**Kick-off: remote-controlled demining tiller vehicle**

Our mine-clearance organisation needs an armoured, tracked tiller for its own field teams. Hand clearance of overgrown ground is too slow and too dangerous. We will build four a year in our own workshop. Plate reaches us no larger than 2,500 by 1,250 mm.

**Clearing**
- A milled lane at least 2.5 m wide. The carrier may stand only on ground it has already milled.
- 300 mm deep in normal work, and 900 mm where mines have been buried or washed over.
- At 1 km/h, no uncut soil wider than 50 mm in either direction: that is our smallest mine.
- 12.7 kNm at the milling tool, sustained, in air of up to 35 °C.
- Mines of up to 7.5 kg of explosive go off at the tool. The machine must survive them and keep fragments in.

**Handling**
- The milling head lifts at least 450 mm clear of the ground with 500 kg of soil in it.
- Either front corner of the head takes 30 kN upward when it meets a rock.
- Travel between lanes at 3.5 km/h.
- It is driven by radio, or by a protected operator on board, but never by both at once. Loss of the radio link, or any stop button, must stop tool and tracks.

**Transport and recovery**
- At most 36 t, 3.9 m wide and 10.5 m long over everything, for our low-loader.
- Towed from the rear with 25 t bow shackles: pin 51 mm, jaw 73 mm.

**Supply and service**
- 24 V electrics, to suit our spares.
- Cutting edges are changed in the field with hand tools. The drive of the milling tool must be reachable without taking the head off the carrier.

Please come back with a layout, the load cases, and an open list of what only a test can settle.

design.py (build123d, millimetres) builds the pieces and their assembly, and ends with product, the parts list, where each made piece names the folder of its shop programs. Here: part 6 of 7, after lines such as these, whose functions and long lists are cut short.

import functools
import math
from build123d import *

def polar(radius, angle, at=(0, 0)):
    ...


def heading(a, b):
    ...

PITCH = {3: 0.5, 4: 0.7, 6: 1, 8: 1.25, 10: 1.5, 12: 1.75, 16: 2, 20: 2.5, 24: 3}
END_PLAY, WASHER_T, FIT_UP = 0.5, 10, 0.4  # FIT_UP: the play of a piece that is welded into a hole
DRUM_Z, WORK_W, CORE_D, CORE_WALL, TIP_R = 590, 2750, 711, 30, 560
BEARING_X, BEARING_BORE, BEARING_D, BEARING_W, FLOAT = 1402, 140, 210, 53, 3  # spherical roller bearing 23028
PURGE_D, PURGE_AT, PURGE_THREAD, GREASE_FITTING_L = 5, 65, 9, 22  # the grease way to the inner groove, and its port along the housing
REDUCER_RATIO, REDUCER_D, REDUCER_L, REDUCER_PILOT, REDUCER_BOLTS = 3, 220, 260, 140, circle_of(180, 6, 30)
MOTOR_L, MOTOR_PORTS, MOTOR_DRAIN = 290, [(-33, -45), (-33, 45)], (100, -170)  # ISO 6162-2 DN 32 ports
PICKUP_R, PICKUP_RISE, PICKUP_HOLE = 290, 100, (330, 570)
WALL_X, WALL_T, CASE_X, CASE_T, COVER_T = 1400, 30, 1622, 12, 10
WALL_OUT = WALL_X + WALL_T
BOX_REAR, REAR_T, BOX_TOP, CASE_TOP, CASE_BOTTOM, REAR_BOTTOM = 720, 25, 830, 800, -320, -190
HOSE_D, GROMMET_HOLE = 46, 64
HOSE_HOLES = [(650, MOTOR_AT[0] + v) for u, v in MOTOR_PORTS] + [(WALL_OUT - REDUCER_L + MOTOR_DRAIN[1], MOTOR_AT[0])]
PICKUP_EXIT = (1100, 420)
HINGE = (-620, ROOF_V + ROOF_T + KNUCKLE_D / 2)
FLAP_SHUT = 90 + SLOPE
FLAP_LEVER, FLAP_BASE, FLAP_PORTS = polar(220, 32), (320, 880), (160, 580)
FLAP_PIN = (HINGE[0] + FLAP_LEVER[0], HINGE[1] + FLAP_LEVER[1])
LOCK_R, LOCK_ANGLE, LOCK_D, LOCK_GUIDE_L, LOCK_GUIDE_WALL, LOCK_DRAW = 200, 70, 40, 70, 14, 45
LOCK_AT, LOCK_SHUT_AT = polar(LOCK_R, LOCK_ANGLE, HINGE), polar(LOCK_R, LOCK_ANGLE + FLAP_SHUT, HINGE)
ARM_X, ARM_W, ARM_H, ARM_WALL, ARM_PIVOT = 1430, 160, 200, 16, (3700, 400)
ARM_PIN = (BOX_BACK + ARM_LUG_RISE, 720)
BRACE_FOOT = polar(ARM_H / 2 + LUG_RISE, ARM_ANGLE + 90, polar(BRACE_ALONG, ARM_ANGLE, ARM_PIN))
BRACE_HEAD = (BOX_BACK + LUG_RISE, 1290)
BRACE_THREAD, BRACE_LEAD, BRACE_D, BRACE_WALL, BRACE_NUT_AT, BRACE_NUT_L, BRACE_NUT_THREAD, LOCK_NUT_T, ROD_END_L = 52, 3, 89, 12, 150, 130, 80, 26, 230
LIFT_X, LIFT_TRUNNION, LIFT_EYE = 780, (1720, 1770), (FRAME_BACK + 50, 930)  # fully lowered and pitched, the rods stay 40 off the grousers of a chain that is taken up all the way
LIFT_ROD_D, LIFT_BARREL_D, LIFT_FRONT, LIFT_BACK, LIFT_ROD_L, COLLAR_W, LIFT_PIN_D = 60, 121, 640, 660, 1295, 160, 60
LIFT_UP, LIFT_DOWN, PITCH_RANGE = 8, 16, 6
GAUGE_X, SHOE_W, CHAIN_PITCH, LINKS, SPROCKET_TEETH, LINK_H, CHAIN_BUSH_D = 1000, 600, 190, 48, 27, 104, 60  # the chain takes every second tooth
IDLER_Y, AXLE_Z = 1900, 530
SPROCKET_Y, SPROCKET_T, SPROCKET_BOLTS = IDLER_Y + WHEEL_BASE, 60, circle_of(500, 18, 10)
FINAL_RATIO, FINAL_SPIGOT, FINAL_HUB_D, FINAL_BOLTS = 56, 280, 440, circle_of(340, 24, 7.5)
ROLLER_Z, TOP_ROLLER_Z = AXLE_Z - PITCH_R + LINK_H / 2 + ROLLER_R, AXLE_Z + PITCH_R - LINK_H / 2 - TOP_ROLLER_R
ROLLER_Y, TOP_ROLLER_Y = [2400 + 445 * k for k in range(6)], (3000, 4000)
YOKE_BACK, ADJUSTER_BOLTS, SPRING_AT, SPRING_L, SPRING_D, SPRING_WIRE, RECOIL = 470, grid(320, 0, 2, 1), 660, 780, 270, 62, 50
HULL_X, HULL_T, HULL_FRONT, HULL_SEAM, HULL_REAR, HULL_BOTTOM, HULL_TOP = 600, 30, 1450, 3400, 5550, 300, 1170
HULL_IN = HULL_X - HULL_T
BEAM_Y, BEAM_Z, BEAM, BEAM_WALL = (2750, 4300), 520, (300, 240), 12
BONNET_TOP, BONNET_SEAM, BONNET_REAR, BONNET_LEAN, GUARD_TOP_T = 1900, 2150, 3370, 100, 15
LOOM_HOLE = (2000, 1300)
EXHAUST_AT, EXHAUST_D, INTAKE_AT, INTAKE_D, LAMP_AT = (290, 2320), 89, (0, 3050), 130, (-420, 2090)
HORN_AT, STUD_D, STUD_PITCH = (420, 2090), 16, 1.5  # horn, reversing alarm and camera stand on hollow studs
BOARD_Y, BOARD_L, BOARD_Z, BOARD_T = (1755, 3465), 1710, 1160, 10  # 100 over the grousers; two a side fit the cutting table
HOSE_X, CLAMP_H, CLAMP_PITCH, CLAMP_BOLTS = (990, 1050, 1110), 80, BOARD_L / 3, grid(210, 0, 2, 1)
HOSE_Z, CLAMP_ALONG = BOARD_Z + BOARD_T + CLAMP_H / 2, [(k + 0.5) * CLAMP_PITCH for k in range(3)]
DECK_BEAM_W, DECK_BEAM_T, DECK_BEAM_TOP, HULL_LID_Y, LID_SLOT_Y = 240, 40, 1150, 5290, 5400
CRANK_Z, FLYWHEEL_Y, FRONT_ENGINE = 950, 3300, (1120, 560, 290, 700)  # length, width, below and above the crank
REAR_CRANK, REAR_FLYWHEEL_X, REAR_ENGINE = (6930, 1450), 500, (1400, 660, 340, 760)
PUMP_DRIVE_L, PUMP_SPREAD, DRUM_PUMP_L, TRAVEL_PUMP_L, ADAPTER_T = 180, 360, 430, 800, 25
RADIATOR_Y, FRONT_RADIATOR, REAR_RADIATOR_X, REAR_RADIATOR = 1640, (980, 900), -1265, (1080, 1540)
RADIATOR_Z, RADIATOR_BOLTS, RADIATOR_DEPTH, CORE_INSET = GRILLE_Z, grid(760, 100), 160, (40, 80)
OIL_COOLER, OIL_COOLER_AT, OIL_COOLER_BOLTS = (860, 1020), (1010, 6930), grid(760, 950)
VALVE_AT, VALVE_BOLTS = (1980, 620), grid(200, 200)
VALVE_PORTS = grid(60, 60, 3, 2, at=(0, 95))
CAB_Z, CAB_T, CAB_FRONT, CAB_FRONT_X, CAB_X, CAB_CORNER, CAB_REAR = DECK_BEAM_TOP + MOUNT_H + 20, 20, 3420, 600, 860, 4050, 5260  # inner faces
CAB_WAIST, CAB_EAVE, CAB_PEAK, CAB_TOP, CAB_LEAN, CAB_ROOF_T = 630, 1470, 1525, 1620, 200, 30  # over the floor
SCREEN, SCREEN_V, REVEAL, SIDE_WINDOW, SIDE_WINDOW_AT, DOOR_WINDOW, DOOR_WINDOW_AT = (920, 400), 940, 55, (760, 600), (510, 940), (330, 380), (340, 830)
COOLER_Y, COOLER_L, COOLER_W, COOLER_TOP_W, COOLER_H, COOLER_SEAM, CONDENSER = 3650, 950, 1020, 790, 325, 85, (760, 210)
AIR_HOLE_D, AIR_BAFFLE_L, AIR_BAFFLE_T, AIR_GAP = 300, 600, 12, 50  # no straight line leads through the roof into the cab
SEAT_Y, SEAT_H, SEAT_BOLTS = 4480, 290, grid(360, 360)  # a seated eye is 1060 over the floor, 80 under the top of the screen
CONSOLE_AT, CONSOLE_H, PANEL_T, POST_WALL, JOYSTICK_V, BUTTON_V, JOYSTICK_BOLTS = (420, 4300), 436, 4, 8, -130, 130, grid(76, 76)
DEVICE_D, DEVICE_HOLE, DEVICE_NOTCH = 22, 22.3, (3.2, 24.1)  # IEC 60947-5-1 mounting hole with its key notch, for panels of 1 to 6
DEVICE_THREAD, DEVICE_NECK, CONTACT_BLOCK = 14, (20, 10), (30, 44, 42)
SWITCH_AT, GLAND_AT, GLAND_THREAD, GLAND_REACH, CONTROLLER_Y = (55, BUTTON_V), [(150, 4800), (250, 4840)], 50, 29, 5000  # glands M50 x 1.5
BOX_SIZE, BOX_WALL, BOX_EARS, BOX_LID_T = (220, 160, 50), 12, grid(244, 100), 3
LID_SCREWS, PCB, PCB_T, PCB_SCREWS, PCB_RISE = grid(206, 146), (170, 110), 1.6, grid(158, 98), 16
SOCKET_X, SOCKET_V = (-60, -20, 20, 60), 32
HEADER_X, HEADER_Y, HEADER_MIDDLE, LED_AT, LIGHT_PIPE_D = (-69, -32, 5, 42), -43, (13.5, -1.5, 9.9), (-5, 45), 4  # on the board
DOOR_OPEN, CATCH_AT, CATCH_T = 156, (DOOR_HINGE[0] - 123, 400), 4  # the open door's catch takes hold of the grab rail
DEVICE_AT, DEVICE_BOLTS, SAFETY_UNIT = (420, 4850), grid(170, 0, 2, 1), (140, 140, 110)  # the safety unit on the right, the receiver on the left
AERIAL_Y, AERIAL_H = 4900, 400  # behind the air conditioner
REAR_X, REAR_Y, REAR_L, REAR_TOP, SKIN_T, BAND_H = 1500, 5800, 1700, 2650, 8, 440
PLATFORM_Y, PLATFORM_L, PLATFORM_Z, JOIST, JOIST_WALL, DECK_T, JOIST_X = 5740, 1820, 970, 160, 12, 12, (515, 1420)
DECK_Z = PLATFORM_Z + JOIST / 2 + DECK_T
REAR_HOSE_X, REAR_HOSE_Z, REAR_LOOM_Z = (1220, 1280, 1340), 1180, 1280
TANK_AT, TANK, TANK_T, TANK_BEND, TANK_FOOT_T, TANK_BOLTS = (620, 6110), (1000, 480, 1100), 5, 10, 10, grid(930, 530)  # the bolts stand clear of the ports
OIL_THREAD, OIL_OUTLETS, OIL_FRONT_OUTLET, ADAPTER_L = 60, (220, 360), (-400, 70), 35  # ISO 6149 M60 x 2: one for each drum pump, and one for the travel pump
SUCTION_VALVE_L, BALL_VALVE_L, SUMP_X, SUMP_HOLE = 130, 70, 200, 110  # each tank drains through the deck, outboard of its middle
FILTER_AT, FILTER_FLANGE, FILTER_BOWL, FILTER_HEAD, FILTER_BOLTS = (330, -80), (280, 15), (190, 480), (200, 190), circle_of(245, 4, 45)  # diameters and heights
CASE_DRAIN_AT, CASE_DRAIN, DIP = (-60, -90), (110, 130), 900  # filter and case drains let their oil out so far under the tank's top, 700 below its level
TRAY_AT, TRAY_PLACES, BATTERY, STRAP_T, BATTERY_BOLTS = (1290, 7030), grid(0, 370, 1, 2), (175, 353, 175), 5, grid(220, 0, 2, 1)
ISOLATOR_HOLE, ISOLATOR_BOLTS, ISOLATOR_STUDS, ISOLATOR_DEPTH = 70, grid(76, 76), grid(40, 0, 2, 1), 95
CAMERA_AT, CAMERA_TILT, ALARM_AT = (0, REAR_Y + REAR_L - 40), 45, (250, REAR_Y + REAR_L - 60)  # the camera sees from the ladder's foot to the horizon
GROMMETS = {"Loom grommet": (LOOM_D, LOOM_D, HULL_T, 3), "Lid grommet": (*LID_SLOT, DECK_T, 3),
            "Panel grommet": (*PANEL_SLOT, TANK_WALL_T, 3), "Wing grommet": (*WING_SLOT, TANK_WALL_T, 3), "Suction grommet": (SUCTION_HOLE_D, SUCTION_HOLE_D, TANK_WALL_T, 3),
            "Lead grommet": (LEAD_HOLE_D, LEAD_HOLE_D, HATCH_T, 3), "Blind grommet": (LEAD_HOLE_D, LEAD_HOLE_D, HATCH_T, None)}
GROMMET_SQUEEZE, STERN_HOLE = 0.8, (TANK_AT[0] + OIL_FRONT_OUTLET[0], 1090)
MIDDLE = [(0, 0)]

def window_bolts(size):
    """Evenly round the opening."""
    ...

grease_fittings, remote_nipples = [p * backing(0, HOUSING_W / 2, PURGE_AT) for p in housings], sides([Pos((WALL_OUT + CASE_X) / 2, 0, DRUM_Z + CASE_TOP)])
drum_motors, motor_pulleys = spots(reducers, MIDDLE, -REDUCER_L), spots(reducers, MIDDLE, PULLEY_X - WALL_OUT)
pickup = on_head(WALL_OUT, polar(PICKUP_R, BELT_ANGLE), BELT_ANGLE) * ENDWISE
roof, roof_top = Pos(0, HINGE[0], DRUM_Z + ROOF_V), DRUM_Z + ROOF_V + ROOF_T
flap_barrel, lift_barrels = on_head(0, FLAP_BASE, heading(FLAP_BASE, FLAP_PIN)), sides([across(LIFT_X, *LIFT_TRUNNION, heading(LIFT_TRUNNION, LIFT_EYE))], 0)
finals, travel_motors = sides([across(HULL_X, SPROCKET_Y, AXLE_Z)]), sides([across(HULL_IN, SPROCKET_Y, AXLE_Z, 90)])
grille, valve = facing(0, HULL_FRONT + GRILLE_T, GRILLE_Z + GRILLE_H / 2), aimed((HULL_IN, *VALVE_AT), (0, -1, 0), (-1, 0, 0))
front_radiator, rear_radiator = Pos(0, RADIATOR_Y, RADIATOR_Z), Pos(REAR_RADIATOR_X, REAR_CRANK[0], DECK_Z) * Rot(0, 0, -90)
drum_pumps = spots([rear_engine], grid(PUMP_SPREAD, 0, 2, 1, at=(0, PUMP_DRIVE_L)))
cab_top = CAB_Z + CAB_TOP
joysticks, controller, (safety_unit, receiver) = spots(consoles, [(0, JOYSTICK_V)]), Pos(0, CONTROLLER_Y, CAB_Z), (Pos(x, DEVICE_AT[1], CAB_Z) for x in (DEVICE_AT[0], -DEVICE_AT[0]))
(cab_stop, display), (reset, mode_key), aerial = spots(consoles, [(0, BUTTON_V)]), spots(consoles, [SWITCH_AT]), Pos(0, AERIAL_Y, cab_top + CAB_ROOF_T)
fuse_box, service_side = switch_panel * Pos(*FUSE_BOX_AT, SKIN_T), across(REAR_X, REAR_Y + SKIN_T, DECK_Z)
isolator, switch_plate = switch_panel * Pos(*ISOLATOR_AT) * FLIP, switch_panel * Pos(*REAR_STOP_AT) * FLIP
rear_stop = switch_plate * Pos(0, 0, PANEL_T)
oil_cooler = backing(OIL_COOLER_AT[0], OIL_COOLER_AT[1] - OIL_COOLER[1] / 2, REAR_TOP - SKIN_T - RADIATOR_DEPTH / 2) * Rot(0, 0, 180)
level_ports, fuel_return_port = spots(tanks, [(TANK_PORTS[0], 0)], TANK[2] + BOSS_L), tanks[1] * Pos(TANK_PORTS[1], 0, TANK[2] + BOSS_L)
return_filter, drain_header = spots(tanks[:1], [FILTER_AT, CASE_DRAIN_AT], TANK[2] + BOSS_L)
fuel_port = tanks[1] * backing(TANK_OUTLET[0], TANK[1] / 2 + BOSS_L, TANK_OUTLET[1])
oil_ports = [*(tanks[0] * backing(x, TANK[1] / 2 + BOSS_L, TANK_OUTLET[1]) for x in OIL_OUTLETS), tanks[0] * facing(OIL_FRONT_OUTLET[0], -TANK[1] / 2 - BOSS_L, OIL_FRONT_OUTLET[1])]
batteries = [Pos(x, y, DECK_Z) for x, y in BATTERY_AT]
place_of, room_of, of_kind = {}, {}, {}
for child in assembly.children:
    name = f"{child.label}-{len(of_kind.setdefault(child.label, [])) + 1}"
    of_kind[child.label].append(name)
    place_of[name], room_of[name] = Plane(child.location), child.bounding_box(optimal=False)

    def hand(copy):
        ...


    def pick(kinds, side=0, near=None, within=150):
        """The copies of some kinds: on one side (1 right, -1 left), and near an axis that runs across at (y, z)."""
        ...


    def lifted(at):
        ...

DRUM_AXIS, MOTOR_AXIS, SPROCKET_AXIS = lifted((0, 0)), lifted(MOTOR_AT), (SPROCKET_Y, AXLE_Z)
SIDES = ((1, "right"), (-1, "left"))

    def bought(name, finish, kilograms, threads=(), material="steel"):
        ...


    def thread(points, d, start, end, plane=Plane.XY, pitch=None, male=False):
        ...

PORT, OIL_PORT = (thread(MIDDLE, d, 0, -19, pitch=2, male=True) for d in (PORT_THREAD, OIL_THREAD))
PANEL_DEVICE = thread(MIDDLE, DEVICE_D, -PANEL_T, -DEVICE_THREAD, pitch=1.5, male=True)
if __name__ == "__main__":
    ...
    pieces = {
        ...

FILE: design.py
        "Seat": bought("suspension seat with harness", "#232323 plastic", 42, thread(SEAT_BOLTS, 12, 0, 20)),
        "Joystick": bought("two-axis joystick with thumb button, 5 V Hall outputs", "black plastic", 0.6, material="PA6"),
        "Stop button": bought("emergency stop button 22 mm, two normally closed contacts, 24 V 6 A", "#c0281e plastic", 0.08, PANEL_DEVICE, "PA6"),
        "Display": bought("CAN display 7 inch with camera input, 24 V 10 W, on a pedestal", "black plastic", 1.4, PANEL_DEVICE, "ABS"),
        "Reset button": bought("push button 22 mm, normally open, 24 V", "#2858b0 plastic", 0.04, PANEL_DEVICE, "PA6"),
        "Mode key": bought("key switch 22 mm, four poles: cab or radio, 24 V", "nickel", 0.07, PANEL_DEVICE, "PA6"),
        "Panel nut": bought("fixing nut M22 x 1.5 of a 22 mm device", "black plastic", 0.004, thread(MIDDLE, DEVICE_D, 0, 6, pitch=1.5), "PA6"),
        "Contact block": bought("clip-on contact block of a 22 mm device, 24 V 6 A", "grey plastic", 0.04, material="PA6"),
        "Safety unit": bought("two-channel safety relay with monitored reset, from button or radio, and two 16 A contactors in a sealed case, 24 V 8 W", "#d8b818 plastic", 1.6, material="PC"),
        "Receiver": bought("radio control receiver, CAN, with two stop contacts that open on loss of signal and a reset contact, 24 V 5 W", "black plastic", 0.8, material="ABS"),
        "Aerial": bought("whip aerial 433 MHz on a spring foot, M16", "black plastic", 0.35, thread(MIDDLE, 16, 0, -CAB_ROOF_T, male=True)),
        "Light pipe": bought("panel light pipe 4 x 32", "clear", 0.001, material="PC"),
        "Controller socket": bought("keyed circular socket M20, 19 poles, 5 A, with leads", "nickel", 0.05, thread(MIDDLE, 20, 0, -BOX_WALL, pitch=1.5, male=True), "brass"),
        "Filler cap": bought("weld-on bayonet filler 89 with vented cap", "zinc steel", 0.6),
        "Level sensor": bought("level and temperature sensor M27 x 2, 24 V", "nickel", 0.4, PORT),
        "Return filter": bought("tank-top return filter 10 micron, 1000 l/min, with bypass valve, down pipe, diffuser and 24 V blockage switch", "#202226 paint", 45, material="aluminium"),
        "Drain header": bought("drain manifold M60 x 2 with four ports and a dip pipe 54 x 900", "zinc steel", 7, OIL_PORT),
        "Hose adapter": bought("hose adapter ISO 6149 M27 x 2", "zinc steel", 0.2, PORT),
        "Suction valve": bought("suction ball valve DN 50, M60 x 2, lockable open", "zinc steel", 2.8, OIL_PORT),
        "Ball valve": bought("ball valve DN 20, M27 x 2, lockable, for oil and diesel fuel", "nickel", 0.45, PORT, "brass"),
        "Battery": bought("starter battery 12 V 100 Ah", "black plastic", 24, material="PP"),
        "Fuse box": bought("fuse box 24 V with earth bar: one slow way of 300 A, seven of 5 to 80 A", "black plastic", 1.1, material="PA6"),
        "Isolator": bought("flange-mounted battery isolator switch 24 V 600 A, 2500 A for 5 s, two M12 studs, with alternator field disconnect", "#c0281e plastic", 0.9, material="PA6"),
    }
    pieces["Lower brace nut"]["threads"] = pieces["Upper brace nut"]["threads"] = thread(MIDDLE, BRACE_THREAD, 0, BRACE_NUT_THREAD, pitch=BRACE_LEAD)

    # ---- Bodies
    BOX = ("Box side, Lock ear, Flap stop, Middle roof, Outer roof, Rear wall, Baffle, Frame shelf, Lower web, Lift web, Upper web, Lower back, Upper back, Lower side back, Upper side back, "
           "Upper rim, Lower rim, Case wall, Side patch, Nose plate, Deflector, Deflector gusset, Jack block, Pickup bracket, Flap bracket, Roof knuckle, Middle knuckle, Lock guide, Arm lug")
    FLAP = "Flap plate, Hinge strap, Flap lip, Flap rib, Flap rail, Lower gusset, Upper gusset, Lock lug, Flap lug, Flap knuckle"
    PINS = "Pin, Pin washer, Pin bolt"
    door_bolts = pick("Window bolt")[-2 * len(window_bolts(DOOR_WINDOW)):]
    bodies = {
        "frame": ["Cross beam-1"],
        "head": pick(BOX + ", Bearing housing, Housing bolt, Shaft seal, Bearing outer, Locating ring, Bearing cap, Cap bolt, Toothed belt, Motor plate, Slot washer, Motor plate bolt, Jack screw, Jack nut, "
                           "Reducer case, Reducer bolt, Speed pickup, Hatch, Hatch bolt, Hose grommet, Belt cover, Cover bolt, Right skid, Left skid, Skid flange, Skid web, Skid bolt, Hinge pin, "
                           "Hinge cap, Hinge cap bolt, Arm pin, Arm shim, Grease fitting, Remote nipple, Lead grommet, Blind grommet, Cover handle, Cover peg, Depth sensor, Sensor bolt")
                + pick("Motor case, Flange bolt", near=MOTOR_AXIS) + pick("End washer, Wedge washer, End bolt", near=ARM_PIN) + pick(PINS, near=lifted(FLAP_BASE))
                + pick("Lug, " + PINS, near=BRACE_HEAD) + pick(PINS, near=LIFT_EYE),
        "drum": pick("Drum tube, Drum disc, Drum hub, Wrap ring, Balance weight, Tool holder, Chisel, Chisel tip, Chisel washer, Chisel bolt, Stub shaft, Stub bolt, Labyrinth ring, Bearing inner, Pulley spacer, Drum key, Drum pulley, Pulley retainer")
                + pick("Wedge washer, End bolt", near=DRUM_AXIS),
        "push frame": pick("Arm tube, Arm cap, Arm eye, Arm bush, Ball eye, Cross tube, Cross flange, Cross shim, Frame bolt, Frame nut") + pick("Lug, " + PINS, near=BRACE_FOOT)
                      + pick("Grease nipple", near=ARM_PIN) + pick("Grease nipple", near=ARM_PIVOT),
        "flap": pick(FLAP) + pick(PINS, near=lifted(FLAP_PIN)) + pick("Grease nipple", near=lifted(HINGE)),
        "flap barrel": ["Flap barrel-1"],
        "flap rod": ["Flap rod-1"],
    }
    for side, word in SIDES:
        bodies |= {f"{word} {name}": members for name, members in {
            "sprocket": pick("Final drive hub, Sprocket, Sprocket bolt", side),
            "travel rotor": pick("Final drive sun, Motor shaft", side, SPROCKET_AXIS),
            "idler slide": pick("Idler carrier, Track adjuster, Adjuster bolt, Recoil nut", side),
            "idler": pick("Idler wheel", side),
            **{f"roller {k}": [c] for k, c in enumerate(pick("Roller shell, Top roller shell", side), 1)},
            "brace foot": pick("Lower rod end", side),
            "brace sleeve": pick("Lower brace nut, Brace tube, Upper brace nut", side),
            "brace head": pick("Upper rod end", side),
            "lock nut": pick("Lock nut", side),
            "lift barrel": pick("Lift barrel", side),
            "lift rod": pick("Lift rod", side),
            "motor pulley": pick("Reducer output, Motor key, Motor pulley, End washer, Wedge washer, End bolt", side, MOTOR_AXIS),
            "drum rotor": pick("Reducer sun, Motor shaft", side, MOTOR_AXIS),
            "lock pin": pick("Lock pin", side),
            "lock screw": pick("Lock screw", side),
            "door": pick("Door, Door seat, Door pocket, Door bed, Door glass, Door frame, Hinge socket, Latch body, Door catch", side) + [c for c in door_bolts if hand(c) == side],
            "latch": pick("Latch tongue, Door handle", side),
        }.items()}
    body_of = {c: name for name, members in bodies.items() for c in members}

    # ---- Joins: MAG fillet and butt welds, with lugs and knuckles held on a jig pin; pressed bushes and seals; glass bedded in polyurethane.
    # Belt covers, hatches, bearing caps, tank covers and the controller's lid are bedded on liquid gasket, which is not drawn
    def touching(a, b):
        shared = sorted(min(hi, other_hi) - max(lo, other_lo) for lo, hi, other_lo, other_hi in zip(room_of[a].min, room_of[a].max, room_of[b].min, room_of[b].max))
        return shared[0] > -FIT_UP and shared[1] > FIT_UP

    def join(how, kinds, others):
        """Each copy of some kinds with those of the others that it meets on its own body."""
        return [[a, b, how] for a in pick(kinds) for b in pick(others) if (a < b or a.rpartition("-")[0] != b.rpartition("-")[0]) and body_of.get(a, "frame") == body_of.get(b, "frame") and touching(a, b)]

    WELDS = [
        ("Drum disc, Tool holder", "Drum tube"), ("Drum hub, Wrap ring, Balance weight", "Drum disc"),
        ("Outer roof", "Middle roof, Box side, Rear wall"), ("Middle roof", "Rear wall"), ("Rear wall", "Rear wall, Box side"), ("Baffle", "Box side, Rear wall, Middle roof, Outer roof"),
        ("Lock ear, Upper rim, Lower rim, Nose plate, Deflector, Deflector gusset, Jack block, Pickup bracket", "Box side"), ("Deflector", "Deflector gusset, Nose plate"),
        ("Upper rim, Lower rim, Case wall", "Rear wall, Nose plate"), ("Upper rim, Lower rim, Side patch", "Case wall"), ("Lock guide", "Lock ear, Box side"),
        ("Flap stop", "Lock ear"), ("Cover handle", "Belt cover"),
        ("Frame shelf, Lower web, Lift web, Upper web, Arm lug", "Rear wall"), ("Lower web, Lift web, Upper web, Lower back, Upper back, Lower side back, Upper side back", "Frame shelf"),
        ("Lower back, Lower side back", "Lower web, Lift web"), ("Upper back, Upper side back", "Upper web"),
        ("Flap bracket, Middle knuckle", "Middle roof"), ("Roof knuckle", "Outer roof"), ("Lug", "Rear wall, Arm tube, Hull stern, Long joist"),
        ("Right skid, Left skid", "Skid flange, Skid web"), ("Skid web", "Skid flange"),
        ("Hinge strap, Flap lip, Flap rib, Flap rail, Lower gusset, Upper gusset, Lock lug, Flap lug", "Flap plate"), ("Flap knuckle", "Hinge strap"), ("Hinge pin", "Hinge cap"),
        ("Flap rib, Lower gusset, Upper gusset, Lock lug, Flap lug", "Flap rib"), ("Upper gusset", "Flap rail"), ("Lower gusset", "Flap knuckle"),
        ("Arm cap", "Arm tube, Arm eye, Ball eye"), ("Cross tube", "Arm tube, Cross flange"), ("Brace tube", "Lower brace nut, Upper brace nut"), ("Yoke tube", "Guard side, Inner cheek, Yoke plug"),
        ("Cross beam, Hull nose, Hull stern, Belly ledge, Deck beam, Engine bracket, Radiator shelf, Running board, Hull lid", "Front hull side, Rear hull side"),
        ("Rear hull side, Hull stern, Belly ledge, Drive bulkhead", "Drive plate"), ("Drive bulkhead", "Belly ledge"),
        ("Radiator shelf", "Hull nose"), ("Radiator baffle", "Front hull side, Guard side, Guard top, Radiator shelf"),
        ("Front hull side", "Rear hull side, Guard side, Grille post, Hood post"), ("Hull lid", "Hull stern"), ("Guard top, Grille post", "Guard side"),
        ("Cross beam, Spring seat, Idler guide, Spring tunnel, Trunnion tie, Trunnion pad, Inner fork rib, Outer fork rib", "Left rail, Right rail"),
        ("Cross beam, Roller pad, Trunnion pad, Spring seat, Idler guide, Fork bridge", "Spring tunnel"), ("Fork bridge", "Inner fork rib, Outer fork rib, Front hull side"), ("Inner fork rib", "Cross beam"),
        ("Saddle", "Cross beam, Spring tunnel, Front hull side, Rear hull side"),
        ("Cab floor, Console post", "Cab floor"), ("Console plate", "Console post"), ("Door wall", "Cab front, Cab side"), ("Cab lower back, Cab upper back, Grab rail", "Cab side"),
        ("Cab upper back", "Cab lower back, Crown back"), ("Cab shoulder", "Door wall, Cab side, Crown side"), ("Crown side", "Cab front, Crown back"), ("Cab roof", "Cab front, Crown side, Crown back"),
        ("Air baffle", "Crown side"),
        ("Cab sill", "Cab front, Cab side, Cab lower back"), ("Screen seat", "Cab front"), ("Door seat, Hinge socket, Latch body, Door catch", "Door"), ("Hinge post", "Door wall"),
        ("Side pocket", "Cab side"), ("Screen pocket", "Screen seat, Cab upper back"), ("Door pocket", "Door seat"),
        ("Long joist, Strut eye", "Cross joist"), ("Strut cap", "Strut tube, Strut eye"), ("Left deck, Middle deck, Right deck", "Cross joist, Long joist"),
        ("Wing panel", "Loom panel"), ("Vent panel", "Vent panel, Switch panel"), ("Side band, Service frame, Hem, Roof panel, Cooler panel, Stack panel", "Wing panel, Loom panel, Vent panel, Switch panel"),
        ("Side band", "Service frame, Roof panel, Cooler panel"), ("Roof bow", "Roof panel, Cooler panel, Stack panel"), ("Stack panel", "Roof panel, Cooler panel"),
        ("Duct side", "Service frame, Side band, Radiator duct"), ("Radiator duct", "Roof panel"), ("Rung, Switch plate", "Switch panel"), ("Step", "Cross joist"),
        ("Tank upper, Oil tank upper, Tank foot", "Tank lower, Oil tank lower"), ("Tank end, Open tank end", "Tank lower, Tank upper, Oil tank lower, Oil tank upper"),
        ("Tank baffle", "Oil tank lower, Open tank end"), ("Cover ring", "Open tank end"), ("Filter ring", "Oil tank upper"),
        ("Filler neck", "Tank upper, Oil tank upper, Filler cap"), ("Battery tray", "Right deck"),
    ]
    joins = [j for kinds, others in WELDS for j in join("weld", kinds, others)]
    boss_walls = "Oil tank upper, Tank upper, Tank upper, Tank lower, Oil tank lower, Tank lower, Oil tank lower, Oil tank lower, Oil tank upper, Oil tank upper"
    joins += [[boss_, wall, "weld"] for boss_, wall in zip(pick("Tank boss, Oil boss"), pick(boss_walls))]
    joins += [["Rung-1", "Cross joist-2", "weld"]]
    joins += [[tip, chisel, "solder"] for tip, chisel in zip(pick("Chisel tip"), pick("Chisel"))]  # brazed, and hardened from the same heat
    for kind, seats in (("Screen", "Screen seat, Cab upper back"), ("Side", "Cab side"), ("Door", "Door seat")):
        beds = pick(f"{kind} bed")  # the outer two, then the inner two
        joins += [[bed, other, "glue"] for bed, other in zip(beds[:2] + beds, pick(seats) + 2 * pick(f"{kind} glass"))]
    joins += [[clamp, other, "clamp"] for clamp, engine, tube in zip(pick("Stack clamp, Intake clamp, Rear pipe clamp"), 2 * ["Front engine-1"] + 2 * ["Rear engine-1"],
                                                                     pick("Exhaust stack, Intake pipe, Rear stack, Rear intake")) for other in (engine, tube)]
    joins += [[seal, seat, "press"] for seal, seat in zip(pick("Shaft seal"), pick("Bearing housing, Bearing cap"))]
    joins += (join("press", "Arm bush", "Arm eye") + join("press", "Cheek bush", "Inner cheek, Outer cheek") + join("press", "Bearing inner, Labyrinth ring", "Stub shaft") + join("press", "Hose grommet", "Hatch")
              + join("press", ", ".join(GROMMETS), "Hatch, Box side, Guard side, Hull lid, Hull stern, Loom panel, Wing panel")
              + join("clamp", "Door handle", "Latch tongue") + join("clamp", "Precleaner, Rear precleaner", "Intake pipe, Rear intake")
              + join("glue", "Light pipe", "Controller lid") + join("glue", "Door seal", "Door wall")
              + join("glue", "Radiator seal", "Radiator baffle") + join("glue", "Duct seal", "Radiator duct") + join("clamp", "Contact block", "Stop button, Reset button, Mode key"))

    # ---- Joints
    def hinge(name, on, moves, x, at, **words):
        return {"name": name, "type": "hinge", "on": on, "moves": moves, "at": [x, *at], "axis": [1, 0, 0], **words}

    def along(name, kind, on, moves, x, start, end, **words):
        return {"name": name, "type": kind, "on": on, "moves": moves, "at": [x, *start], "axis": [0, *polar(1, heading(start, end))], **words}

    def swung(point, centre, angle):
        return polar(math.dist(point, centre), heading(centre, point) + angle, centre)

    def stroke(base, eye, centre, *angles):
        return [round(math.dist(base, swung(eye, centre, a)) - math.dist(base, eye)) for a in angles]

    brace_turns, lock_turns = 3600, 2520  # degrees
    unscrewed = {f"{word} lock screw": lock_turns for side, word in SIDES}
    drawn = {f"{word} flap lock": LOCK_DRAW for side, word in SIDES}
    joints = [
        hinge("lift", "frame", "push frame", ARM_X, ARM_PIVOT, range=[-LIFT_UP, LIFT_DOWN]),
        # set with the head on the ground; both braces hold it, the right one is named
        hinge("pitch", "push frame", "head", ARM_X, ARM_PIN, range=[-PITCH_RANGE, PITCH_RANGE], after={f"{word} lock nut": -brace_turns for side, word in SIDES}, holds_by=["Lock nut-1", "Lower brace nut-1"]),
        hinge("drum", "head", "drum", BEARING_X, DRUM_AXIS),
        hinge("flap", "head", "flap", 0, lifted(HINGE), range=[0, FLAP_SHUT], after=unscrewed | drawn),
        hinge("flap cylinder", "head", "flap barrel", 0, lifted(FLAP_BASE)),
        along("flap stroke", "slide", "flap barrel", "flap rod", 0, lifted(FLAP_BASE), lifted(FLAP_PIN), range=stroke(FLAP_BASE, FLAP_PIN, HINGE, 0, FLAP_SHUT), after=unscrewed | drawn),
    ]
    loops = [{"between": ["flap rod", "flap"], "at": [0, *lifted(FLAP_PIN)], "axis": [1, 0, 0]}]
    couples, springs, stops, drives = [], [], [], []
    for side, word in SIDES:
        def one(kind, near=None):
            return pick(kind, side, near)[0]
        door_axis, latch = place_of[one("Hinge post")], place_of[one("Latch body")]
        joints += [
            hinge(f"{word} track", "frame", f"{word} sprocket", side * GAUGE_X, SPROCKET_AXIS),
            hinge(f"{word} travel motor", "frame", f"{word} travel rotor", side * HULL_IN, SPROCKET_AXIS),
            along(f"{word} recoil", "slide", "frame", f"{word} idler slide", side * GAUGE_X, (IDLER_Y, AXLE_Z), SPROCKET_AXIS, range=[0, RECOIL]),
            hinge(f"{word} idler", f"{word} idler slide", f"{word} idler", side * GAUGE_X, (IDLER_Y, AXLE_Z)),
            *(hinge(f"{word} roller {k}", "frame", f"{word} roller {k}", side * GAUGE_X, at) for k, at in enumerate([(y, ROLLER_Z) for y in ROLLER_Y] + [(y, TOP_ROLLER_Z) for y in TOP_ROLLER_Y], 1)),
            hinge(f"{word} brace", "push frame", f"{word} brace foot", side * ARM_X, BRACE_FOOT),
            along(f"{word} sleeve", "screw", f"{word} brace foot", f"{word} brace sleeve", side * ARM_X, BRACE_FOOT, BRACE_HEAD, pitch=BRACE_LEAD, range=[-brace_turns, brace_turns],
                  after={f"{word} lock nut": -brace_turns}),
            along(f"{word} brace end", "screw", f"{word} brace sleeve", f"{word} brace head", side * ARM_X, BRACE_FOOT, BRACE_HEAD, pitch=-BRACE_LEAD, range=[-brace_turns, brace_turns],
                  after={f"{word} lock nut": -brace_turns}),
            # from the rod end's neck to the sleeve as drawn; it follows a sleeve that is set further out
            along(f"{word} lock nut", "screw", f"{word} brace foot", f"{word} lock nut", side * ARM_X, BRACE_FOOT, BRACE_HEAD, pitch=BRACE_LEAD, range=[-6480, 0]),
            hinge(f"{word} trunnion", "frame", f"{word} lift barrel", side * LIFT_X, LIFT_TRUNNION),
            along(f"{word} lift stroke", "slide", f"{word} lift barrel", f"{word} lift rod", side * LIFT_X, LIFT_TRUNNION, LIFT_EYE, range=stroke(LIFT_TRUNNION, LIFT_EYE, ARM_PIVOT, -LIFT_UP, LIFT_DOWN)),
            hinge(f"{word} motor pulley", "head", f"{word} motor pulley", side * WALL_OUT, MOTOR_AXIS),
            hinge(f"{word} drum motor", "head", f"{word} drum rotor", side * (WALL_OUT - REDUCER_L), MOTOR_AXIS),
            {"name": f"{word} flap lock", "type": "slide", "on": "head", "moves": f"{word} lock pin", "at": [side * WALL_OUT, *lifted(LOCK_AT)], "axis": [side, 0, 0], "range": [0, 160], "comes_out": True,
             "after": {f"{word} lock screw": lock_turns}},
            {"name": f"{word} lock screw", "type": "screw", "on": "head", "moves": f"{word} lock screw", "at": place_of[one("Lock screw")].origin, "axis": [0, 0, 1], "pitch": PITCH[12],
             "range": [0, 5400], "comes_out": True},
            {"name": f"{word} door", "type": "hinge", "on": "frame", "moves": f"{word} door", "at": door_axis.origin, "axis": [0, 0, side], "range": [0, DOOR_OPEN], "after": {f"{word} latch": 90}},
            {"name": f"{word} latch", "type": "hinge", "on": f"{word} door", "moves": f"{word} latch", "at": latch.origin, "axis": latch.z_dir * -side, "range": [0, 90],
             "holds_by": [one("Latch body"), one("Latch tongue")]},
        ]
        loops += [{"between": [f"{word} brace head", "head"], "at": [side * ARM_X, *BRACE_HEAD], "axis": [1, 0, 0]},
                  {"between": [f"{word} lift rod", "head"], "at": [side * LIFT_X, *LIFT_EYE], "axis": [1, 0, 0]}]
        couples += [
            {"follows": f"{word} travel motor", "drive": f"{word} track", "ratio": -FINAL_RATIO, "between": [one("Final drive sun"), one("Final drive hub")], "unit": True},
            {"follows": f"{word} idler", "drive": f"{word} track", "between": [one("Idler wheel"), one("Sprocket")], "belt": one("Track chain")},
            {"follows": f"{word} motor pulley", "drive": "drum", "between": [one("Motor pulley"), one("Drum pulley")], "belt": one("Toothed belt")},
            {"follows": f"{word} drum motor", "drive": f"{word} motor pulley", "ratio": REDUCER_RATIO, "between": [one("Reducer sun"), one("Reducer output")], "unit": True},
        ]
        springs.append({"copy": one("Recoil spring"), "from": [f"{word} idler slide", [side * GAUGE_X, IDLER_Y + SPRING_AT, AXLE_Z]], "to": ["frame", [side * GAUGE_X, IDLER_Y + SPRING_AT + SPRING_L, AXLE_Z]]})
        stops += [{"joint": f"{word} recoil", "at": 0, "between": [one("Recoil nut"), one("Recoil plate")]}, {"joint": f"{word} recoil", "at": RECOIL, "between": [one("Track adjuster"), one("Recoil plate")]}]
        # 160 cm3 gives 890 N m at 350 bar and 1070 at 420; 56:1 at 90 %; 4 km/h
        drives.append({"joint": f"{word} track", "by": [one("Motor case", SPROCKET_AXIS), one("Motor shaft", SPROCKET_AXIS)], "rated": 44800, "peak": 53900, "speed": 156, "brake": True})
    drives += [
        # two motors at 8.84:1 and 93 %: 14.6 kN m at 350 bar; 12.7 kN m at 210 rpm takes 355 kW of the engine; 350 rpm is 20 m/s at the tips.
        # Drum and lift are rated for both their drives, and the right one is named
        {"joint": "drum", "by": ["Motor case-1", "Motor shaft-1"], "rated": 14600, "peak": 17600, "speed": 2100},
        # two cylinders pull 105 kN each at 210 bar, on a shortest lever of 2.29 m; 94 l/min lowers the drum at 0.16 m/s.
        # The valve block relieves at 210 bar, so lift and flap have no peak above their rating
        {"joint": "lift", "by": ["Lift barrel-1", "Lift rod-1"], "rated": 480000, "peak": 480000, "speed": 2.5, "brake": True},
        # 72 kN at 210 bar, on its shortest lever of 80 mm
        {"joint": "flap", "by": ["Flap barrel-1", "Flap rod-1"], "rated": 5700, "peak": 5700, "speed": 33, "brake": True},
    ]
    stops += [{"joint": "flap", "at": 0, "between": ["Lock lug-1", "Flap stop-1"]}, {"joint": "flap", "at": FLAP_SHUT, "between": ["Flap plate-1", "Deflector-1"]}]

    # ---- Hoses and cables
    def route(d, *corners, finish="black rubber"):
        """Straights with bends of just over three diameters. A name among the corners moves on to that body; the corner after it is only aimed at, and the line hangs free there."""
        points, body = [], "frame"
        for k, corner in enumerate(corners):
            if isinstance(corner, str):
                body = corner
            else:
                points.append((body, Vector(corner), k > 1 and isinstance(corners[k - 1], str)))
        ways = [(b[1] - a[1]).normalized() for a, b in zip(points, points[1:])]
        through = []
        for (body, at, free), before, after in zip(points, ways[:1] + ways, ways + ways[-1:]):
            cut = 3.1 * d * math.tan(math.radians(before.get_angle(after)) / 2)
            through += [] if free else [(body, at - before * cut, before), (body, at + after * cut, after)][:1 + (cut > 1)]
        return {"d": d, "finish": finish, "through": [[body, [round(c, 1) for c in at], [round(c, 3) for c in way]] for body, at, way in through]}

    def on(place, *at):
        return Plane(place).from_local_coords(at)

    def mirrored(side, *corners):
        return [(side * x, y, z) for x, y, z in corners]

    def to_rear(x, z, level):
        """From the hull, up through its lid and in between the tanks."""
        return [(x, LID_SLOT_Y, level), (x, LID_SLOT_Y, z), (x, TANK_AT[1] - 150, z)]

    lane, back_lane, pump_top = TANK_AT[1] + TANK[1] / 2 + 80, REAR_Y + REAR_L - 160, REAR_CRANK[1] + 150  # lanes in front of the rear engine and behind it
    oil_outlets, fuel_outlet = [on(port, 0, 0, SUCTION_VALVE_L) for port in oil_ports], on(fuel_port, 0, 0, BALL_VALVE_L)
    valve_ports, riser = [on(valve, u, 75, w) for u, w in VALVE_PORTS], TANK_AT[1] + TANK[1] / 2 - 30  # hoses rise behind the tanks' covers

    def at_filter(angle, out=0):
        return on(return_filter, *polar(FILTER_HEAD[0] / 2 + out, angle), 115)

    def at_header(angle, height, out=0):
        return on(drain_header, *polar(CASE_DRAIN[0] / 2 + out, angle), height)

    header_top = on(drain_header, 0, 0, CASE_DRAIN[1])
    hoses = []

    for side, word in SIDES:
        motor = drum_motors[side < 0]
        ports = sorted((on(motor, u, v, -MOTOR_L) for u, v in MOTOR_PORTS), key=lambda p: -p.Y) + [on(motor, MOTOR_DRAIN[0], 0, MOTOR_DRAIN[1])]
        pump_y = REAR_CRANK[0] - side * PUMP_SPREAD / 2
        for k, (port, x, rear_x) in enumerate(zip(ports, HOSE_X, REAR_HOSE_X)):
            hole = side * HOSE_HOLES[k][0]
            rise = [port, (hole, port.Y, port.Z), (hole, port.Y, roof_top + 170), (side * x, port.Y + 120, roof_top + 470)] if k < 2 else [port, (hole, port.Y, roof_top + 170), (side * x, port.Y + 40, roof_top + 470)]
            level, pump_x = pump_top + 170 + 60 * k + 120 * (side < 0), 930 - 90 * k
            over, drain = header_top.Z + 35 + 60 * k, at_header(90, 43)  # the left motor's hoses cross over the fuel tank, clear of the radiator
            to_pump = [(pump_x, lane, level), (pump_x, pump_y, level), (pump_x, pump_y, pump_top)]
            if side > 0:
                end = [(rear_x, lane, REAR_HOSE_Z), (rear_x, lane, level), *to_pump] if k < 2 else [(rear_x, riser, REAR_HOSE_Z), (rear_x, riser, drain.Z), (drain.X, riser, drain.Z), drain]
            else:
                end = [(-rear_x, riser, REAR_HOSE_Z), (-rear_x, riser, over)] + ([(-250, riser, over), (50 + 60 * k, lane, over), (350 + 60 * k, lane, level), *to_pump] if k < 2 else
                                                                                 [(header_top.X, riser, over), (header_top.X, header_top.Y, over), header_top])
            hoses.append(route(HOSE_D, "head", *rise, "frame", (side * x, 1250, 2100),
                               *mirrored(side, (x, BOARD_Y[0] + 145, HOSE_Z), (x, BOARD_Y[1], HOSE_Z), (x, BOARD_Y[1] + BOARD_L, HOSE_Z), (rear_x, REAR_Y - 130, REAR_HOSE_Z)), *end))
        fitting, nipple = on(grease_fittings[side < 0], 0, 0, GREASE_FITTING_L), on(remote_nipples[side < 0], 0, 0, -CASE_T - GREASE_FITTING_L)
        hoses.append(route(6, "head", fitting, (fitting.X, 0, nipple.Z - 200), nipple - (0, 0, 100), nipple))
        for motor_x, reducer_x, v in ((1040, 1300, 0), (990, 1360, 30)):  # each drum motor's flushing oil runs through its reducer and back, and cools it
            y, z = MOTOR_AXIS[0], MOTOR_AXIS[1] + v
            hoses.append(route(20, "head", *mirrored(side, (motor_x, y - math.sqrt(85**2 - v**2), z), (motor_x, y - 175, z), (reducer_x, y - 175, z), (reducer_x, y - math.sqrt((REDUCER_D / 2)**2 - v**2), z))))
        for k, port in enumerate(sorted((on(travel_motors[side < 0], u, v, -MOTOR_L) for u, v in MOTOR_PORTS), key=lambda p: p.Y)):
            level, pump_y = CRANK_Z - 30 + 60 * k, FLYWHEEL_Y + 370 - side * 140
            hoses.append(route(36, port, *mirrored(side, (160, port.Y, port.Z), (160, port.Y, level), (260, pump_y, level), (130, pump_y, level))))
        for k, port in enumerate(valve_ports[:2]):
            level, barrel = LOOM_HOLE[1] + 25 - 50 * k, lift_barrels[side < 0]
            hoses.append(route(20, port, (port.X, port.Y, level), (side * (HULL_IN - 170 * (side < 0) + 10), LOOM_HOLE[0] + 25, level), (side * (HULL_X + 30), LOOM_HOLE[0] + 25, level),
                               f"{word} lift barrel", (side * LIFT_X, LOOM_HOLE[0] + 25, level), on(barrel, 155 + 50 * k, 170, 0), on(barrel, 155 + 50 * k, LIFT_BARREL_D / 2 + 45, 0)))
    for k, (port, u) in enumerate(zip(valve_ports[2:4], FLAP_PORTS)):
        level, x = LOOM_HOLE[1] + 25 - 50 * k, HULL_X + 50
        hoses.append(route(20, port, (port.X, port.Y, level - 120), (port.X, LOOM_HOLE[0] - 30, level), (x, LOOM_HOLE[0] - 30, level), (x, HULL_FRONT + 100, level),
                           "flap barrel", (x, HULL_FRONT - 700, level + 900), on(flap_barrel, u, -220, 0), on(flap_barrel, u, -70, 0)))
    pump_end, keel = FLYWHEEL_Y + TRAVEL_PUMP_L, BEAM_Z + BEAM[1] / 2 + 130
    pump_ys, fuel_return = (REAR_CRANK[0] - PUMP_SPREAD / 2, REAR_CRANK[0] + PUMP_SPREAD / 2), on(fuel_return_port, 0, 0, ADAPTER_L)
    engine_nose, rear_nose = FLYWHEEL_Y + 80 - FRONT_ENGINE[0], REAR_FLYWHEEL_X + 80 - REAR_ENGINE[0]
    front_top, rear_top, front_fan, rear_fan = FRONT_RADIATOR[1] - 40, REAR_RADIATOR[1] - 40, FRONT_RADIATOR[1] / 2, REAR_RADIATOR[1] / 2
    into_front_cooler, flush_x, flush_z = [on(front_radiator, 440, v, front_top) for v in (175, 80)], 1085, REAR_CRANK[1] + 40
    cooler_outlet, cooler_fan = on(oil_cooler, 250, RADIATOR_DEPTH / 2, 40), [on(oil_cooler, u, 175, OIL_COOLER[1] / 2) for u in (40, -40)]

    def into_oil_cooler(x, level):
        """Up into its rear tank."""
        inlet = on(oil_cooler, x - OIL_COOLER_AT[0], RADIATOR_DEPTH / 2, OIL_COOLER[1] - 40)
        return [(x, inlet.Y, level), inlet]

    hoses += [
        # Suction: DN 50 for 200 l/min, and DN 40 for 110 l/min each
        route(62, oil_outlets[2], oil_outlets[2] + Vector(0, -40, 0), (STERN_HOLE[0], HULL_REAR - 100, STERN_HOLE[1] - 32), (0, SPROCKET_Y + 40, CRANK_Z), (0, pump_end, CRANK_Z)),
        *(route(50, outlet, (outlet.X, y, outlet.Z), (outlet.X, y, REAR_CRANK[1] - 130)) for outlet, y in zip(oil_outlets, pump_ys)),
        # Gear pump: one section to the valve block and one to the front fan; both return through the front oil cooler to the filter
        route(28, (0, pump_end - 50, CRANK_Z - 75), (0, pump_end - 50, keel), (350, pump_end - 250, keel), (350, valve_ports[5].Y + 300, keel),
              valve_ports[5] + Vector(0, 0, 130), valve_ports[5]),
        route(28, valve_ports[4], valve_ports[4] + Vector(0, 0, 200), on(front_radiator, 440, 175, 240), *into_front_cooler),
        route(20, (0, pump_end - 115, CRANK_Z - 75), (0, pump_end - 115, keel), (-350, pump_end - 250, keel), (-350, engine_nose - 160, keel), on(front_radiator, -40, 260, keel - RADIATOR_Z),
              on(front_radiator, -40, 260, front_fan), on(front_radiator, -40, 175, front_fan)),
        route(20, on(front_radiator, 40, 175, front_fan), on(front_radiator, 40, 250, front_fan), on(front_radiator, 440, 250, front_fan), on(front_radiator, 440, 175, front_fan + 150), *into_front_cooler),
        route(40, on(front_radiator, 380, 80, 40), on(front_radiator, 380, 200, 40), (390, engine_nose - 40, keel - 25), (390, 4300, keel - 25), (60, 4900, 1050), *to_rear(60, REAR_LOOM_Z + 25, 1050)[:2],
              (60, at_filter(210, 140).Y, REAR_LOOM_Z + 25), (60, at_filter(210, 140).Y, at_filter(210).Z), at_filter(210, 140), at_filter(210)),
        # Travel drive: the motors drain through the pump's case, and that by its own DN 25 to the drain header; the charge pressure releases the brakes
        route(32, (-130, pump_end - 220, 1030), (-240, pump_end - 220, 1030), (-240, 4300, 1030), (10, 4900, 1030), *to_rear(10, REAR_LOOM_Z - 25, 1030)[:2],
              (10, header_top.Y, REAR_LOOM_Z - 25), (10, header_top.Y, at_header(180, 70).Z), at_header(180, 70)),
        *(route(20, *mirrored(side, (HULL_IN + MOTOR_DRAIN[1], SPROCKET_Y, AXLE_Z + MOTOR_DRAIN[0]), (HULL_IN + MOTOR_DRAIN[1], SPROCKET_Y, keel - 50), (60, pump_end - 250, keel - 50),
                              (60, pump_end - 250, CRANK_Z - 115))) for side, word in SIDES),
        *(route(12, *mirrored(side, (100, pump_end - 330, CRANK_Z - 115), (100, pump_end - 330, keel - 85), (480, SPROCKET_Y - 122, keel - 85), (480, SPROCKET_Y - 122, AXLE_Z),
                              (HULL_IN, SPROCKET_Y - 122, AXLE_Z))) for side, word in SIDES),
        # Drum pumps: balance lines join their A ports and their B ports, so that both motors pull alike; their cases drain straight to the header, at under 0.5 bar;
        # the flushing oil and that of the two fans, 220 l/min, goes through the oil cooler and a DN 38 to the filter
        *(route(38, (x, pump_ys[0] + 130, REAR_CRANK[1]), (x, pump_ys[1] - 130, REAR_CRANK[1])) for x in (840, 930)),
        *(route(32, (735, y, REAR_CRANK[1] + 88), (735, y, at_header(90, 103).Z), at_header(90, 103, 350), at_header(90, 103)) for y in pump_ys),
        route(32, (flush_x, pump_ys[0] + 78, flush_z), (flush_x, REAR_CRANK[0], flush_z), (flush_x, REAR_CRANK[0], 2250), *into_oil_cooler(1000, 2250)),
        route(32, (flush_x, pump_ys[1] + 78, flush_z), (flush_x, pump_ys[1] + 180, flush_z), (flush_x, pump_ys[1] + 180, 2150), *into_oil_cooler(flush_x, 2330)),
        route(50, cooler_outlet, (cooler_outlet.X, cooler_outlet.Y, at_filter(0).Z), (cooler_outlet.X, at_filter(0).Y, at_filter(0).Z), at_filter(0)),
        route(20, on(drum_pumps[1], 0, DRUM_PUMP_L, 0), on(drum_pumps[1], 0, DRUM_PUMP_L + 80, 0), on(drum_pumps[1], 190, DRUM_PUMP_L + 80, 130),
              on(rear_radiator, 370, 260, REAR_CRANK[1] + 130 - DECK_Z), on(rear_radiator, 40, 260, rear_fan), on(rear_radiator, 40, 175, rear_fan)),
        route(20, on(rear_radiator, -40, 175, rear_fan), on(rear_radiator, -40, 270, rear_fan), on(rear_radiator, -40, 270, 1530 - DECK_Z), on(rear_radiator, 370, 270, 1530 - DECK_Z),
              (1290, REAR_CRANK[0] - 370, 1530), (1290, REAR_CRANK[0] - 370, 2250), *into_oil_cooler(1290, 2250)),
        route(20, on(drum_pumps[0], 0, DRUM_PUMP_L, 0), on(drum_pumps[0], 0, DRUM_PUMP_L + 120, 0), on(drum_pumps[0], 0, DRUM_PUMP_L + 120, 860), cooler_fan[0] - (0, 0, 77), cooler_fan[0]),
        route(20, cooler_fan[1], cooler_fan[1] - (0, 0, 77), *into_oil_cooler(900, cooler_fan[1].Z - 77)),
        # Coolant
        route(50, (0, engine_nose + 70, CRANK_Z + FRONT_ENGINE[3] - 30), (0, engine_nose + 70, BONNET_TOP - 80), on(front_radiator, -330, 210, front_top), on(front_radiator, -330, 80, front_top)),
        route(50, on(front_radiator, -350, 80, 40), on(front_radiator, -350, 210, 40), (-90, engine_nose - 110, CRANK_Z + 170), (-90, engine_nose, CRANK_Z + 170)),
        *(route(50, (rear_nose, REAR_CRANK[0] + y, z), (rear_nose - lead, REAR_CRANK[0] + y, z), on(rear_radiator, u, 80 + lead, v), on(rear_radiator, u, 80, v))
          for y, z, u, v, lead in ((0, REAR_CRANK[1] + REAR_ENGINE[3] - 80, -200, rear_top, 150), (110, REAR_CRANK[1] - 200, -300, 40, 110))),
        # Fuel: feed and return for each engine
        route(14, fuel_outlet, fuel_outlet + Vector(0, 100, 0), fuel_outlet + Vector(0, 100, 290), (fuel_outlet.X, REAR_CRANK[0] - 0.36 * REAR_ENGINE[1], fuel_outlet.Z + 290)),
        route(14, fuel_outlet, fuel_outlet + Vector(0, 50, 0), (-90, fuel_outlet.Y + 50, REAR_LOOM_Z), *to_rear(-90, REAR_LOOM_Z, 1060)[::-1], (-90, 4900, 1060), (-330, 4300, 1060),
              (-330, FLYWHEEL_Y - 700, 1060), (-0.36 * FRONT_ENGINE[1], FLYWHEEL_Y - 700, 1060)),
        route(14, fuel_return, on(fuel_return_port, 0, 0, 100), on(fuel_return_port, 0, 370, 100), on(fuel_return_port, 0, 370, -450), on(fuel_return_port, 0, REAR_CRANK[0] - 0.27 * REAR_ENGINE[1] - TANK_AT[1], -450)),
        route(14, fuel_return, on(fuel_return_port, 0, 0, 100), (-75, TANK_AT[1] - 150, fuel_return.Z + 65), (-75, TANK_AT[1] - 150, REAR_LOOM_Z + 28), (-75, REAR_Y - 60, REAR_LOOM_Z + 28),
              *to_rear(-120, REAR_LOOM_Z + 28, 1030)[1::-1], (-120, 4900, 1030), (-345, 4300, 1010), (-345, FLYWHEEL_Y - 620, 1010), (-0.36 * FRONT_ENGINE[1], FLYWHEEL_Y - 620, 1010)),
    ]
    poles = [on(battery, -50, v, BATTERY[2] + 18) for battery in batteries for v in (35 - BATTERY[1] / 2, BATTERY[1] / 2 - 35)]  # minus, plus, minus, plus
    (battery_stud, load_stud), rise, behind = (on(isolator, u, 0, -ISOLATOR_DEPTH) for u, v in ISOLATOR_STUDS[::-1]), Vector(0, 0, 1), DEVICE_THREAD + CONTACT_BLOCK[2]
    rear_contacts = on(rear_stop, 0, 0, -behind)
    wire_level, cab_level, cab_lane, RED = DECK_BEAM_TOP - 60, CAB_Z + SOCKET_V, GLAND_AT[0][1] - 60, "red rubber"
    rear_gland, front_gland, supply_gland, power_gland = *GLAND_AT, *((-x, y) for x, y in GLAND_AT)
    sockets = [(x, CONTROLLER_Y - BOX_SIZE[1] / 2 - 25, cab_level) for x in SOCKET_X]
    safety_plug, receiver_plug = on(safety_unit, 0, -SAFETY_UNIT[1] / 2, SOCKET_V), on(receiver, 0, -50, SOCKET_V)
    under_cab = [(100, CONTROLLER_Y, wire_level), *to_rear(100, REAR_LOOM_Z - 25, wire_level)[:2], (100, lane - 50, REAR_LOOM_Z - 25)]

    def from_fuses(k, x, z):
        """From a way of the fuse box, over the drum pumps and out between the tanks."""
        way, level = on(fuse_box, 25 * k - 75, 70, 35), REAR_CRANK[1] + 620 + 25 * k
        return [way, (way.X, way.Y, level), (way.X, lane - 40, level), (x, lane - 40, level), (x, lane - 40, z), *to_rear(x, z, wire_level)[1::-1]]

    def in_cab(plug):
        """From a plug to the lane that runs across the cab's floor."""
        return [plug, (Vector(plug).X, cab_lane, cab_level)]

    def through(gland, plug):
        """From a plug, down through a gland in the floor."""
        start = in_cab(plug) + [(gland[0], cab_lane, cab_level)] if plug is safety_plug else [plug, (plug[0], gland[1], cab_level)]
        return [*start, (*gland, cab_level), (*gland, wire_level)]

    def rear_loom(*end, plug=sockets[2]):
        """The controller's third socket serves the rear unit."""
        return route(8, *through(rear_gland, plug), *under_cab, *end)

    def front_loom(*end, plug=sockets[3]):
        """The fourth serves the hull and the head."""
        return route(8, *through(front_gland, plug), (330, SEAT_Y, wire_level), *end)

    def head_loom(*end):
        return front_loom((330, LOOM_HOLE[0] + 55, wire_level), (330, LOOM_HOLE[0] + 55, LOOM_HOLE[1]), (HOSE_X[2] + 50, LOOM_HOLE[0] + 55, LOOM_HOLE[1]), (HOSE_X[2] + 50, LOOM_HOLE[0] - 50, LOOM_HOLE[1] + 150),
                          "head", (*PICKUP_EXIT, 2900), (*PICKUP_EXIT, roof_top + 100), *end)

    def up_console(place, depth):
        """From the lane across the floor, to a device's terminals."""
        at = on(place, 0, 0, -depth)
        x = math.copysign(CONSOLE_AT[0] - 100, at.X)
        return [(x, cab_lane, cab_level), (x, at.Y, cab_level), (x, at.Y, at.Z - 90), (at.X, at.Y, at.Z - 60), at]

    def to_console(plug, place, depth):
        return route(8, *in_cab(plug), *up_console(place, depth))

    def to_roof(at):
        """From the lane, under the roof to a hollow stud."""
        return [(100, lane - 50, REAR_TOP - 90), (100, at[1] - 150, REAR_TOP - 90), (*at, REAR_TOP - 90), (*at, REAR_TOP - SKIN_T)]

    def pigtail(x):
        """A socket's leads, to their plug on the board."""
        x, y, level = x + HEADER_MIDDLE[0], HEADER_Y + HEADER_MIDDLE[1], SOCKET_V + 6
        return route(3, on(controller, x, BOX_WALL - BOX_SIZE[1] / 2, level), on(controller, x, y, level), on(controller, x, y, PCB_RISE + PCB_T + HEADER_MIDDLE[2]))

    # Rails. 24 V: two 12 V 100 Ah batteries in series and the 100 A alternator; over 95 mm2 through the 600 A isolator to the rear starter and the fuse box. Its slow 300 A way feeds the
    # front starter and alternator over 95 mm2, and both engines return through earth straps, one of which bridges the platform's pins; twin-core ways feed the air conditioner (60 A)
    # and the controller with the safety unit (15 A).
    # 5 V, 0.2 A: the controller's regulator, for its processor and, through the mode key, the joysticks.
    # Valve rail, 24 V, 8.4 A: behind the safety unit's two contactors in series. Its two channels run through both stop buttons, the controller's enable relay and the receiver's stop
    # contacts. When it drops, the pumps go to neutral, the valves shut, the brakes close, and both engines lose their run signal.
    # Mode key: at cab, two poles bridge the receiver's stop contacts, the third gives the controller MODE_CAB and the fourth feeds the joysticks; the receiver has no supply. At radio,
    # the third pole feeds the receiver and gives MODE_RADIO, and the joysticks have no supply. The controller obeys one station, and with both signals or neither, none.
    # Reset: the button in the cab, or the receiver's reset contact beside it on the safety unit's monitored input. The receiver is fed ahead of the contactors, so after a remote stop or
    # a loss of signal the operator resets by radio, with his sticks at neutral, and starts both engines over CAN.
    # Each coil is fed from plus by a short-proof driver, so a lead that touches steel moves nothing. Each axis's coils return on a core of their own, through a second switch and a shunt,
    # by which the controller sets their current; at a current that it has not asked for, or at none where it has, it opens the return switches and the enable relay.
    # Its watchdog does the same if the program stops.
    # The CAN bus has a two-line suppressor on the board at each of sockets 2, 3 and 4.
    # Socket 1: supply and valve rail, six and four poles; lamp and horn (2 A each, behind a 5 A fuse on the board).
    # Socket 2: joysticks (analogue inputs, and the horn's thumb button), mode key (two inputs), display and receiver (CAN), the safety unit's state (input) and its two enable channels.
    # The display feeds the rear camera, and shows it whenever a track runs backward.
    # Socket 3: the forward and the reverse coil of each drum pump (four 1.2 A outputs), reversing alarm (0.5 A), rear engine (CAN), level sensors and filter switch (inputs).
    # Socket 4: travel pumps and brake release (five 1.2 A outputs), lift and flap valves (four), the drum's speed pickup (input), and on CAN the front engine,
    # the right lift cylinder's position sensor and both depth sensors, by which the controller holds the head at its depth.
    # By a gyro on its board, it keeps the machine to curves of 120 m or more while the head is down.
    # The two drum motors and their pumps make one closed circuit; each travel motor has its own to its half of the tandem pump.
    rear_ecu = [(100, lane - 50, REAR_CRANK[1] + 50), (100, REAR_CRANK[0] - 0.36 * REAR_ENGINE[1], REAR_CRANK[1] + 50)]
    front_ecu = [(330, FLYWHEEL_Y - 500, wire_level), (330, FLYWHEEL_Y - 600, CRANK_Z + 50), (0.36 * FRONT_ENGINE[1], FLYWHEEL_Y - 600, CRANK_Z + 50)]
    air_hole, over_wall, display_plug = (0, COOLER_Y + COOLER_L / 2), DRUM_Z + BOX_TOP + 25, DEVICE_THREAD + DEVICE_NECK[1]
    cables = hoses + [
        *(pigtail(x) for x in HEADER_X),
        route(20, poles[1], poles[2]),
        route(20, poles[3], (poles[3].X, poles[3].Y, battery_stud.Z - 150), (battery_stud.X, back_lane, battery_stud.Z - 150), (battery_stud.X, back_lane, battery_stud.Z), battery_stud, finish=RED),
        route(20, poles[0], poles[0] + rise * 90, (poles[0].X - 90, lane + 140, poles[0].Z + 90), (REAR_FLYWHEEL_X - 80, lane + 140, poles[0].Z + 90), (REAR_FLYWHEEL_X - 80, REAR_CRANK[0] - 260, poles[0].Z + 90)),
        route(20, load_stud, (load_stud.X, back_lane, load_stud.Z), (REAR_FLYWHEEL_X - 300, back_lane, REAR_CRANK[1] + 90), (REAR_FLYWHEEL_X - 300, REAR_CRANK[0] + 0.36 * REAR_ENGINE[1] + 100, REAR_CRANK[1] + 90), finish=RED),
        route(20, poles[0], poles[0] + rise * 90, poles[0] + Vector(160, 0, 90), (poles[0].X + 160, back_lane + 30, poles[0].Z + 90), on(fuse_box, 60, -200, 35), on(fuse_box, 60, -70, 35)),
        route(20, (-100, REAR_CRANK[0] - 0.36 * REAR_ENGINE[1], REAR_CRANK[1]), (-100, lane + 170, REAR_CRANK[1]), (-100, lane + 170, DECK_Z)),
        route(20, (-250, PLATFORM_Y, PLATFORM_Z), (-250, PLATFORM_Y - 90, PLATFORM_Z), (-250, HULL_REAR + 90, PLATFORM_Z - 170), (-250, HULL_REAR, PLATFORM_Z - 170)),
        route(20, (0.36 * FRONT_ENGINE[1], BEAM_Y[0], CRANK_Z), (390, BEAM_Y[0], CRANK_Z - 80), (HULL_IN, BEAM_Y[0], CRANK_Z)),
        route(20, load_stud, (load_stud.X, back_lane, load_stud.Z), (load_stud.X + 120, back_lane, load_stud.Z + 70), on(fuse_box, -130, -150, 35), on(fuse_box, 0, -150, 35), on(fuse_box, 0, -70, 35), finish=RED),
        route(20, *from_fuses(0, -55, REAR_LOOM_Z - 30), (-55, 4900, wire_level), (-370, 4300, wire_level), (-370, FLYWHEEL_Y, wire_level),
              (-430, FLYWHEEL_Y - 300, CRANK_Z + 90), (-0.36 * FRONT_ENGINE[1] - 100, FLYWHEEL_Y - 300, CRANK_Z + 90)),
        route(8, *from_fuses(1, -25, REAR_LOOM_Z - 30), (-25, CONTROLLER_Y, wire_level + 5), *through(supply_gland, sockets[0])[::-1]),
        route(14, *from_fuses(2, -25, REAR_LOOM_Z + 30), (-25, 5200, wire_level), (*power_gland, wire_level), (*power_gland, CAB_Z + 100), (60 - CAB_FRONT_X, AERIAL_Y + 40, CAB_Z + 230),
              (60 - CAB_FRONT_X, AERIAL_Y + 40, cab_top - AIR_GAP / 2), (*air_hole, cab_top - AIR_GAP / 2), (*air_hole, cab_top + CAB_ROOF_T + COOLER_H - 15)),
        *(to_console(sockets[1], place, depth) for place, depth in ((joysticks[0], 70), (joysticks[1], 70), (display, display_plug), (mode_key, behind))),
        *(to_console(safety_plug, place, behind) for place in (cab_stop, reset, mode_key)),
        to_console(receiver_plug, mode_key, behind),
        route(8, *up_console(mode_key, behind)[::-1], *up_console(joysticks[0], 70)),
        route(8, on(mode_key, 0, 0, -behind), on(mode_key, 0, 0, -130), on(joysticks[1], 55, 0, -130), on(joysticks[1], 0, 0, -110), on(joysticks[1], 0, 0, -70)),
        route(8, *up_console(display, display_plug)[::-1], (rear_gland[0], cab_lane, cab_level), (*rear_gland, cab_level), (*rear_gland, wire_level), *under_cab, *to_roof(CAMERA_AT)),
        rear_loom(*to_roof(ALARM_AT)),
        front_loom((330, HORN_AT[1], wire_level), (330, HORN_AT[1], BONNET_TOP - 160), (*HORN_AT, BONNET_TOP - 80), (*HORN_AT, BONNET_TOP), plug=sockets[0]),
        *(route(8, *in_cab(a), *in_cab(b)[::-1]) for a, b in ((sockets[0], safety_plug), (sockets[1], safety_plug), (sockets[1], receiver_plug))),
        route(10, *in_cab(safety_plug), *in_cab(receiver_plug)[::-1]),  # six cores: the two stop channels and the reset
        route(6, on(receiver, 0, 0, 75), on(receiver, 0, 0, 180), (40 - CAB_FRONT_X, AERIAL_Y, CAB_Z + 280), (40 - CAB_FRONT_X, AERIAL_Y, cab_top - 60), (0, AERIAL_Y, cab_top - 60), (0, AERIAL_Y, cab_top)),
        *(loom(*end, plug=plug) for loom, end, socket in ((rear_loom, rear_ecu, sockets[2]), (front_loom, front_ecu, sockets[3])) for plug in (socket, safety_plug)),
        *(rear_loom((100, lane - 50, pump_top + 60), (1040, lane - 50, pump_top + 60), (1040, y, pump_top + 60), (1040, y, pump_top)) for y in (REAR_CRANK[0] - PUMP_SPREAD / 2, REAR_CRANK[0] + PUMP_SPREAD / 2)),
        rear_loom((100, lane - 50, pump_top + 90), (rear_contacts.X - 40, lane - 50, pump_top + 90), (rear_contacts.X - 40, back_lane - 30, pump_top + 90), (rear_contacts.X, back_lane + 40, rear_contacts.Z),
                  rear_contacts, plug=safety_plug),
        *(rear_loom((100, lane - 50, top.Z + 40), (top.X, lane - 50, top.Z + 40), top + rise * 40, top) for top in (*(on(port, 0, 0, 60) for port in level_ports), on(return_filter, 0, 0, FILTER_HEAD[1]))),
        *(front_loom((330, y, wire_level), (150, y, CRANK_Z + 135), (50, y, CRANK_Z + 135)) for y in (FLYWHEEL_Y + 420 + 90, FLYWHEEL_Y + 120 + 140)),
        front_loom((330, VALVE_AT[0] + 100, wire_level), (280, VALVE_AT[0] + 45, wire_level - 100), (280, VALVE_AT[0] + 45, VALVE_AT[1] + 40), on(valve, -45, 40, 230)),
        front_loom((330, LAMP_AT[1], wire_level), (*LAMP_AT, wire_level), (*LAMP_AT, BONNET_TOP), plug=sockets[0]),
        front_loom((330, LOOM_HOLE[0], wire_level), (330, *LOOM_HOLE), (HULL_X + 30, *LOOM_HOLE), "right lift barrel", (LIFT_X + 30, *LOOM_HOLE), on(lift_barrels[0], 180, 170, 30), on(lift_barrels[0], 180, LIFT_BARREL_D / 2 + 45, 30)),
        head_loom((*PICKUP_EXIT, DRUM_Z + PICKUP_HOLE[1] + 20), (PICKUP_EXIT[0] + 100, PICKUP_HOLE[0], DRUM_Z + PICKUP_HOLE[1]), (WALL_OUT + 30, PICKUP_HOLE[0], DRUM_Z + PICKUP_HOLE[1]),
                  (WALL_OUT + 30, PICKUP_HOLE[0], DRUM_Z + 330), on(pickup, 0, PICKUP_RISE - 40, 110), on(pickup, 0, PICKUP_RISE, 70), on(pickup, 0, PICKUP_RISE, 37)),
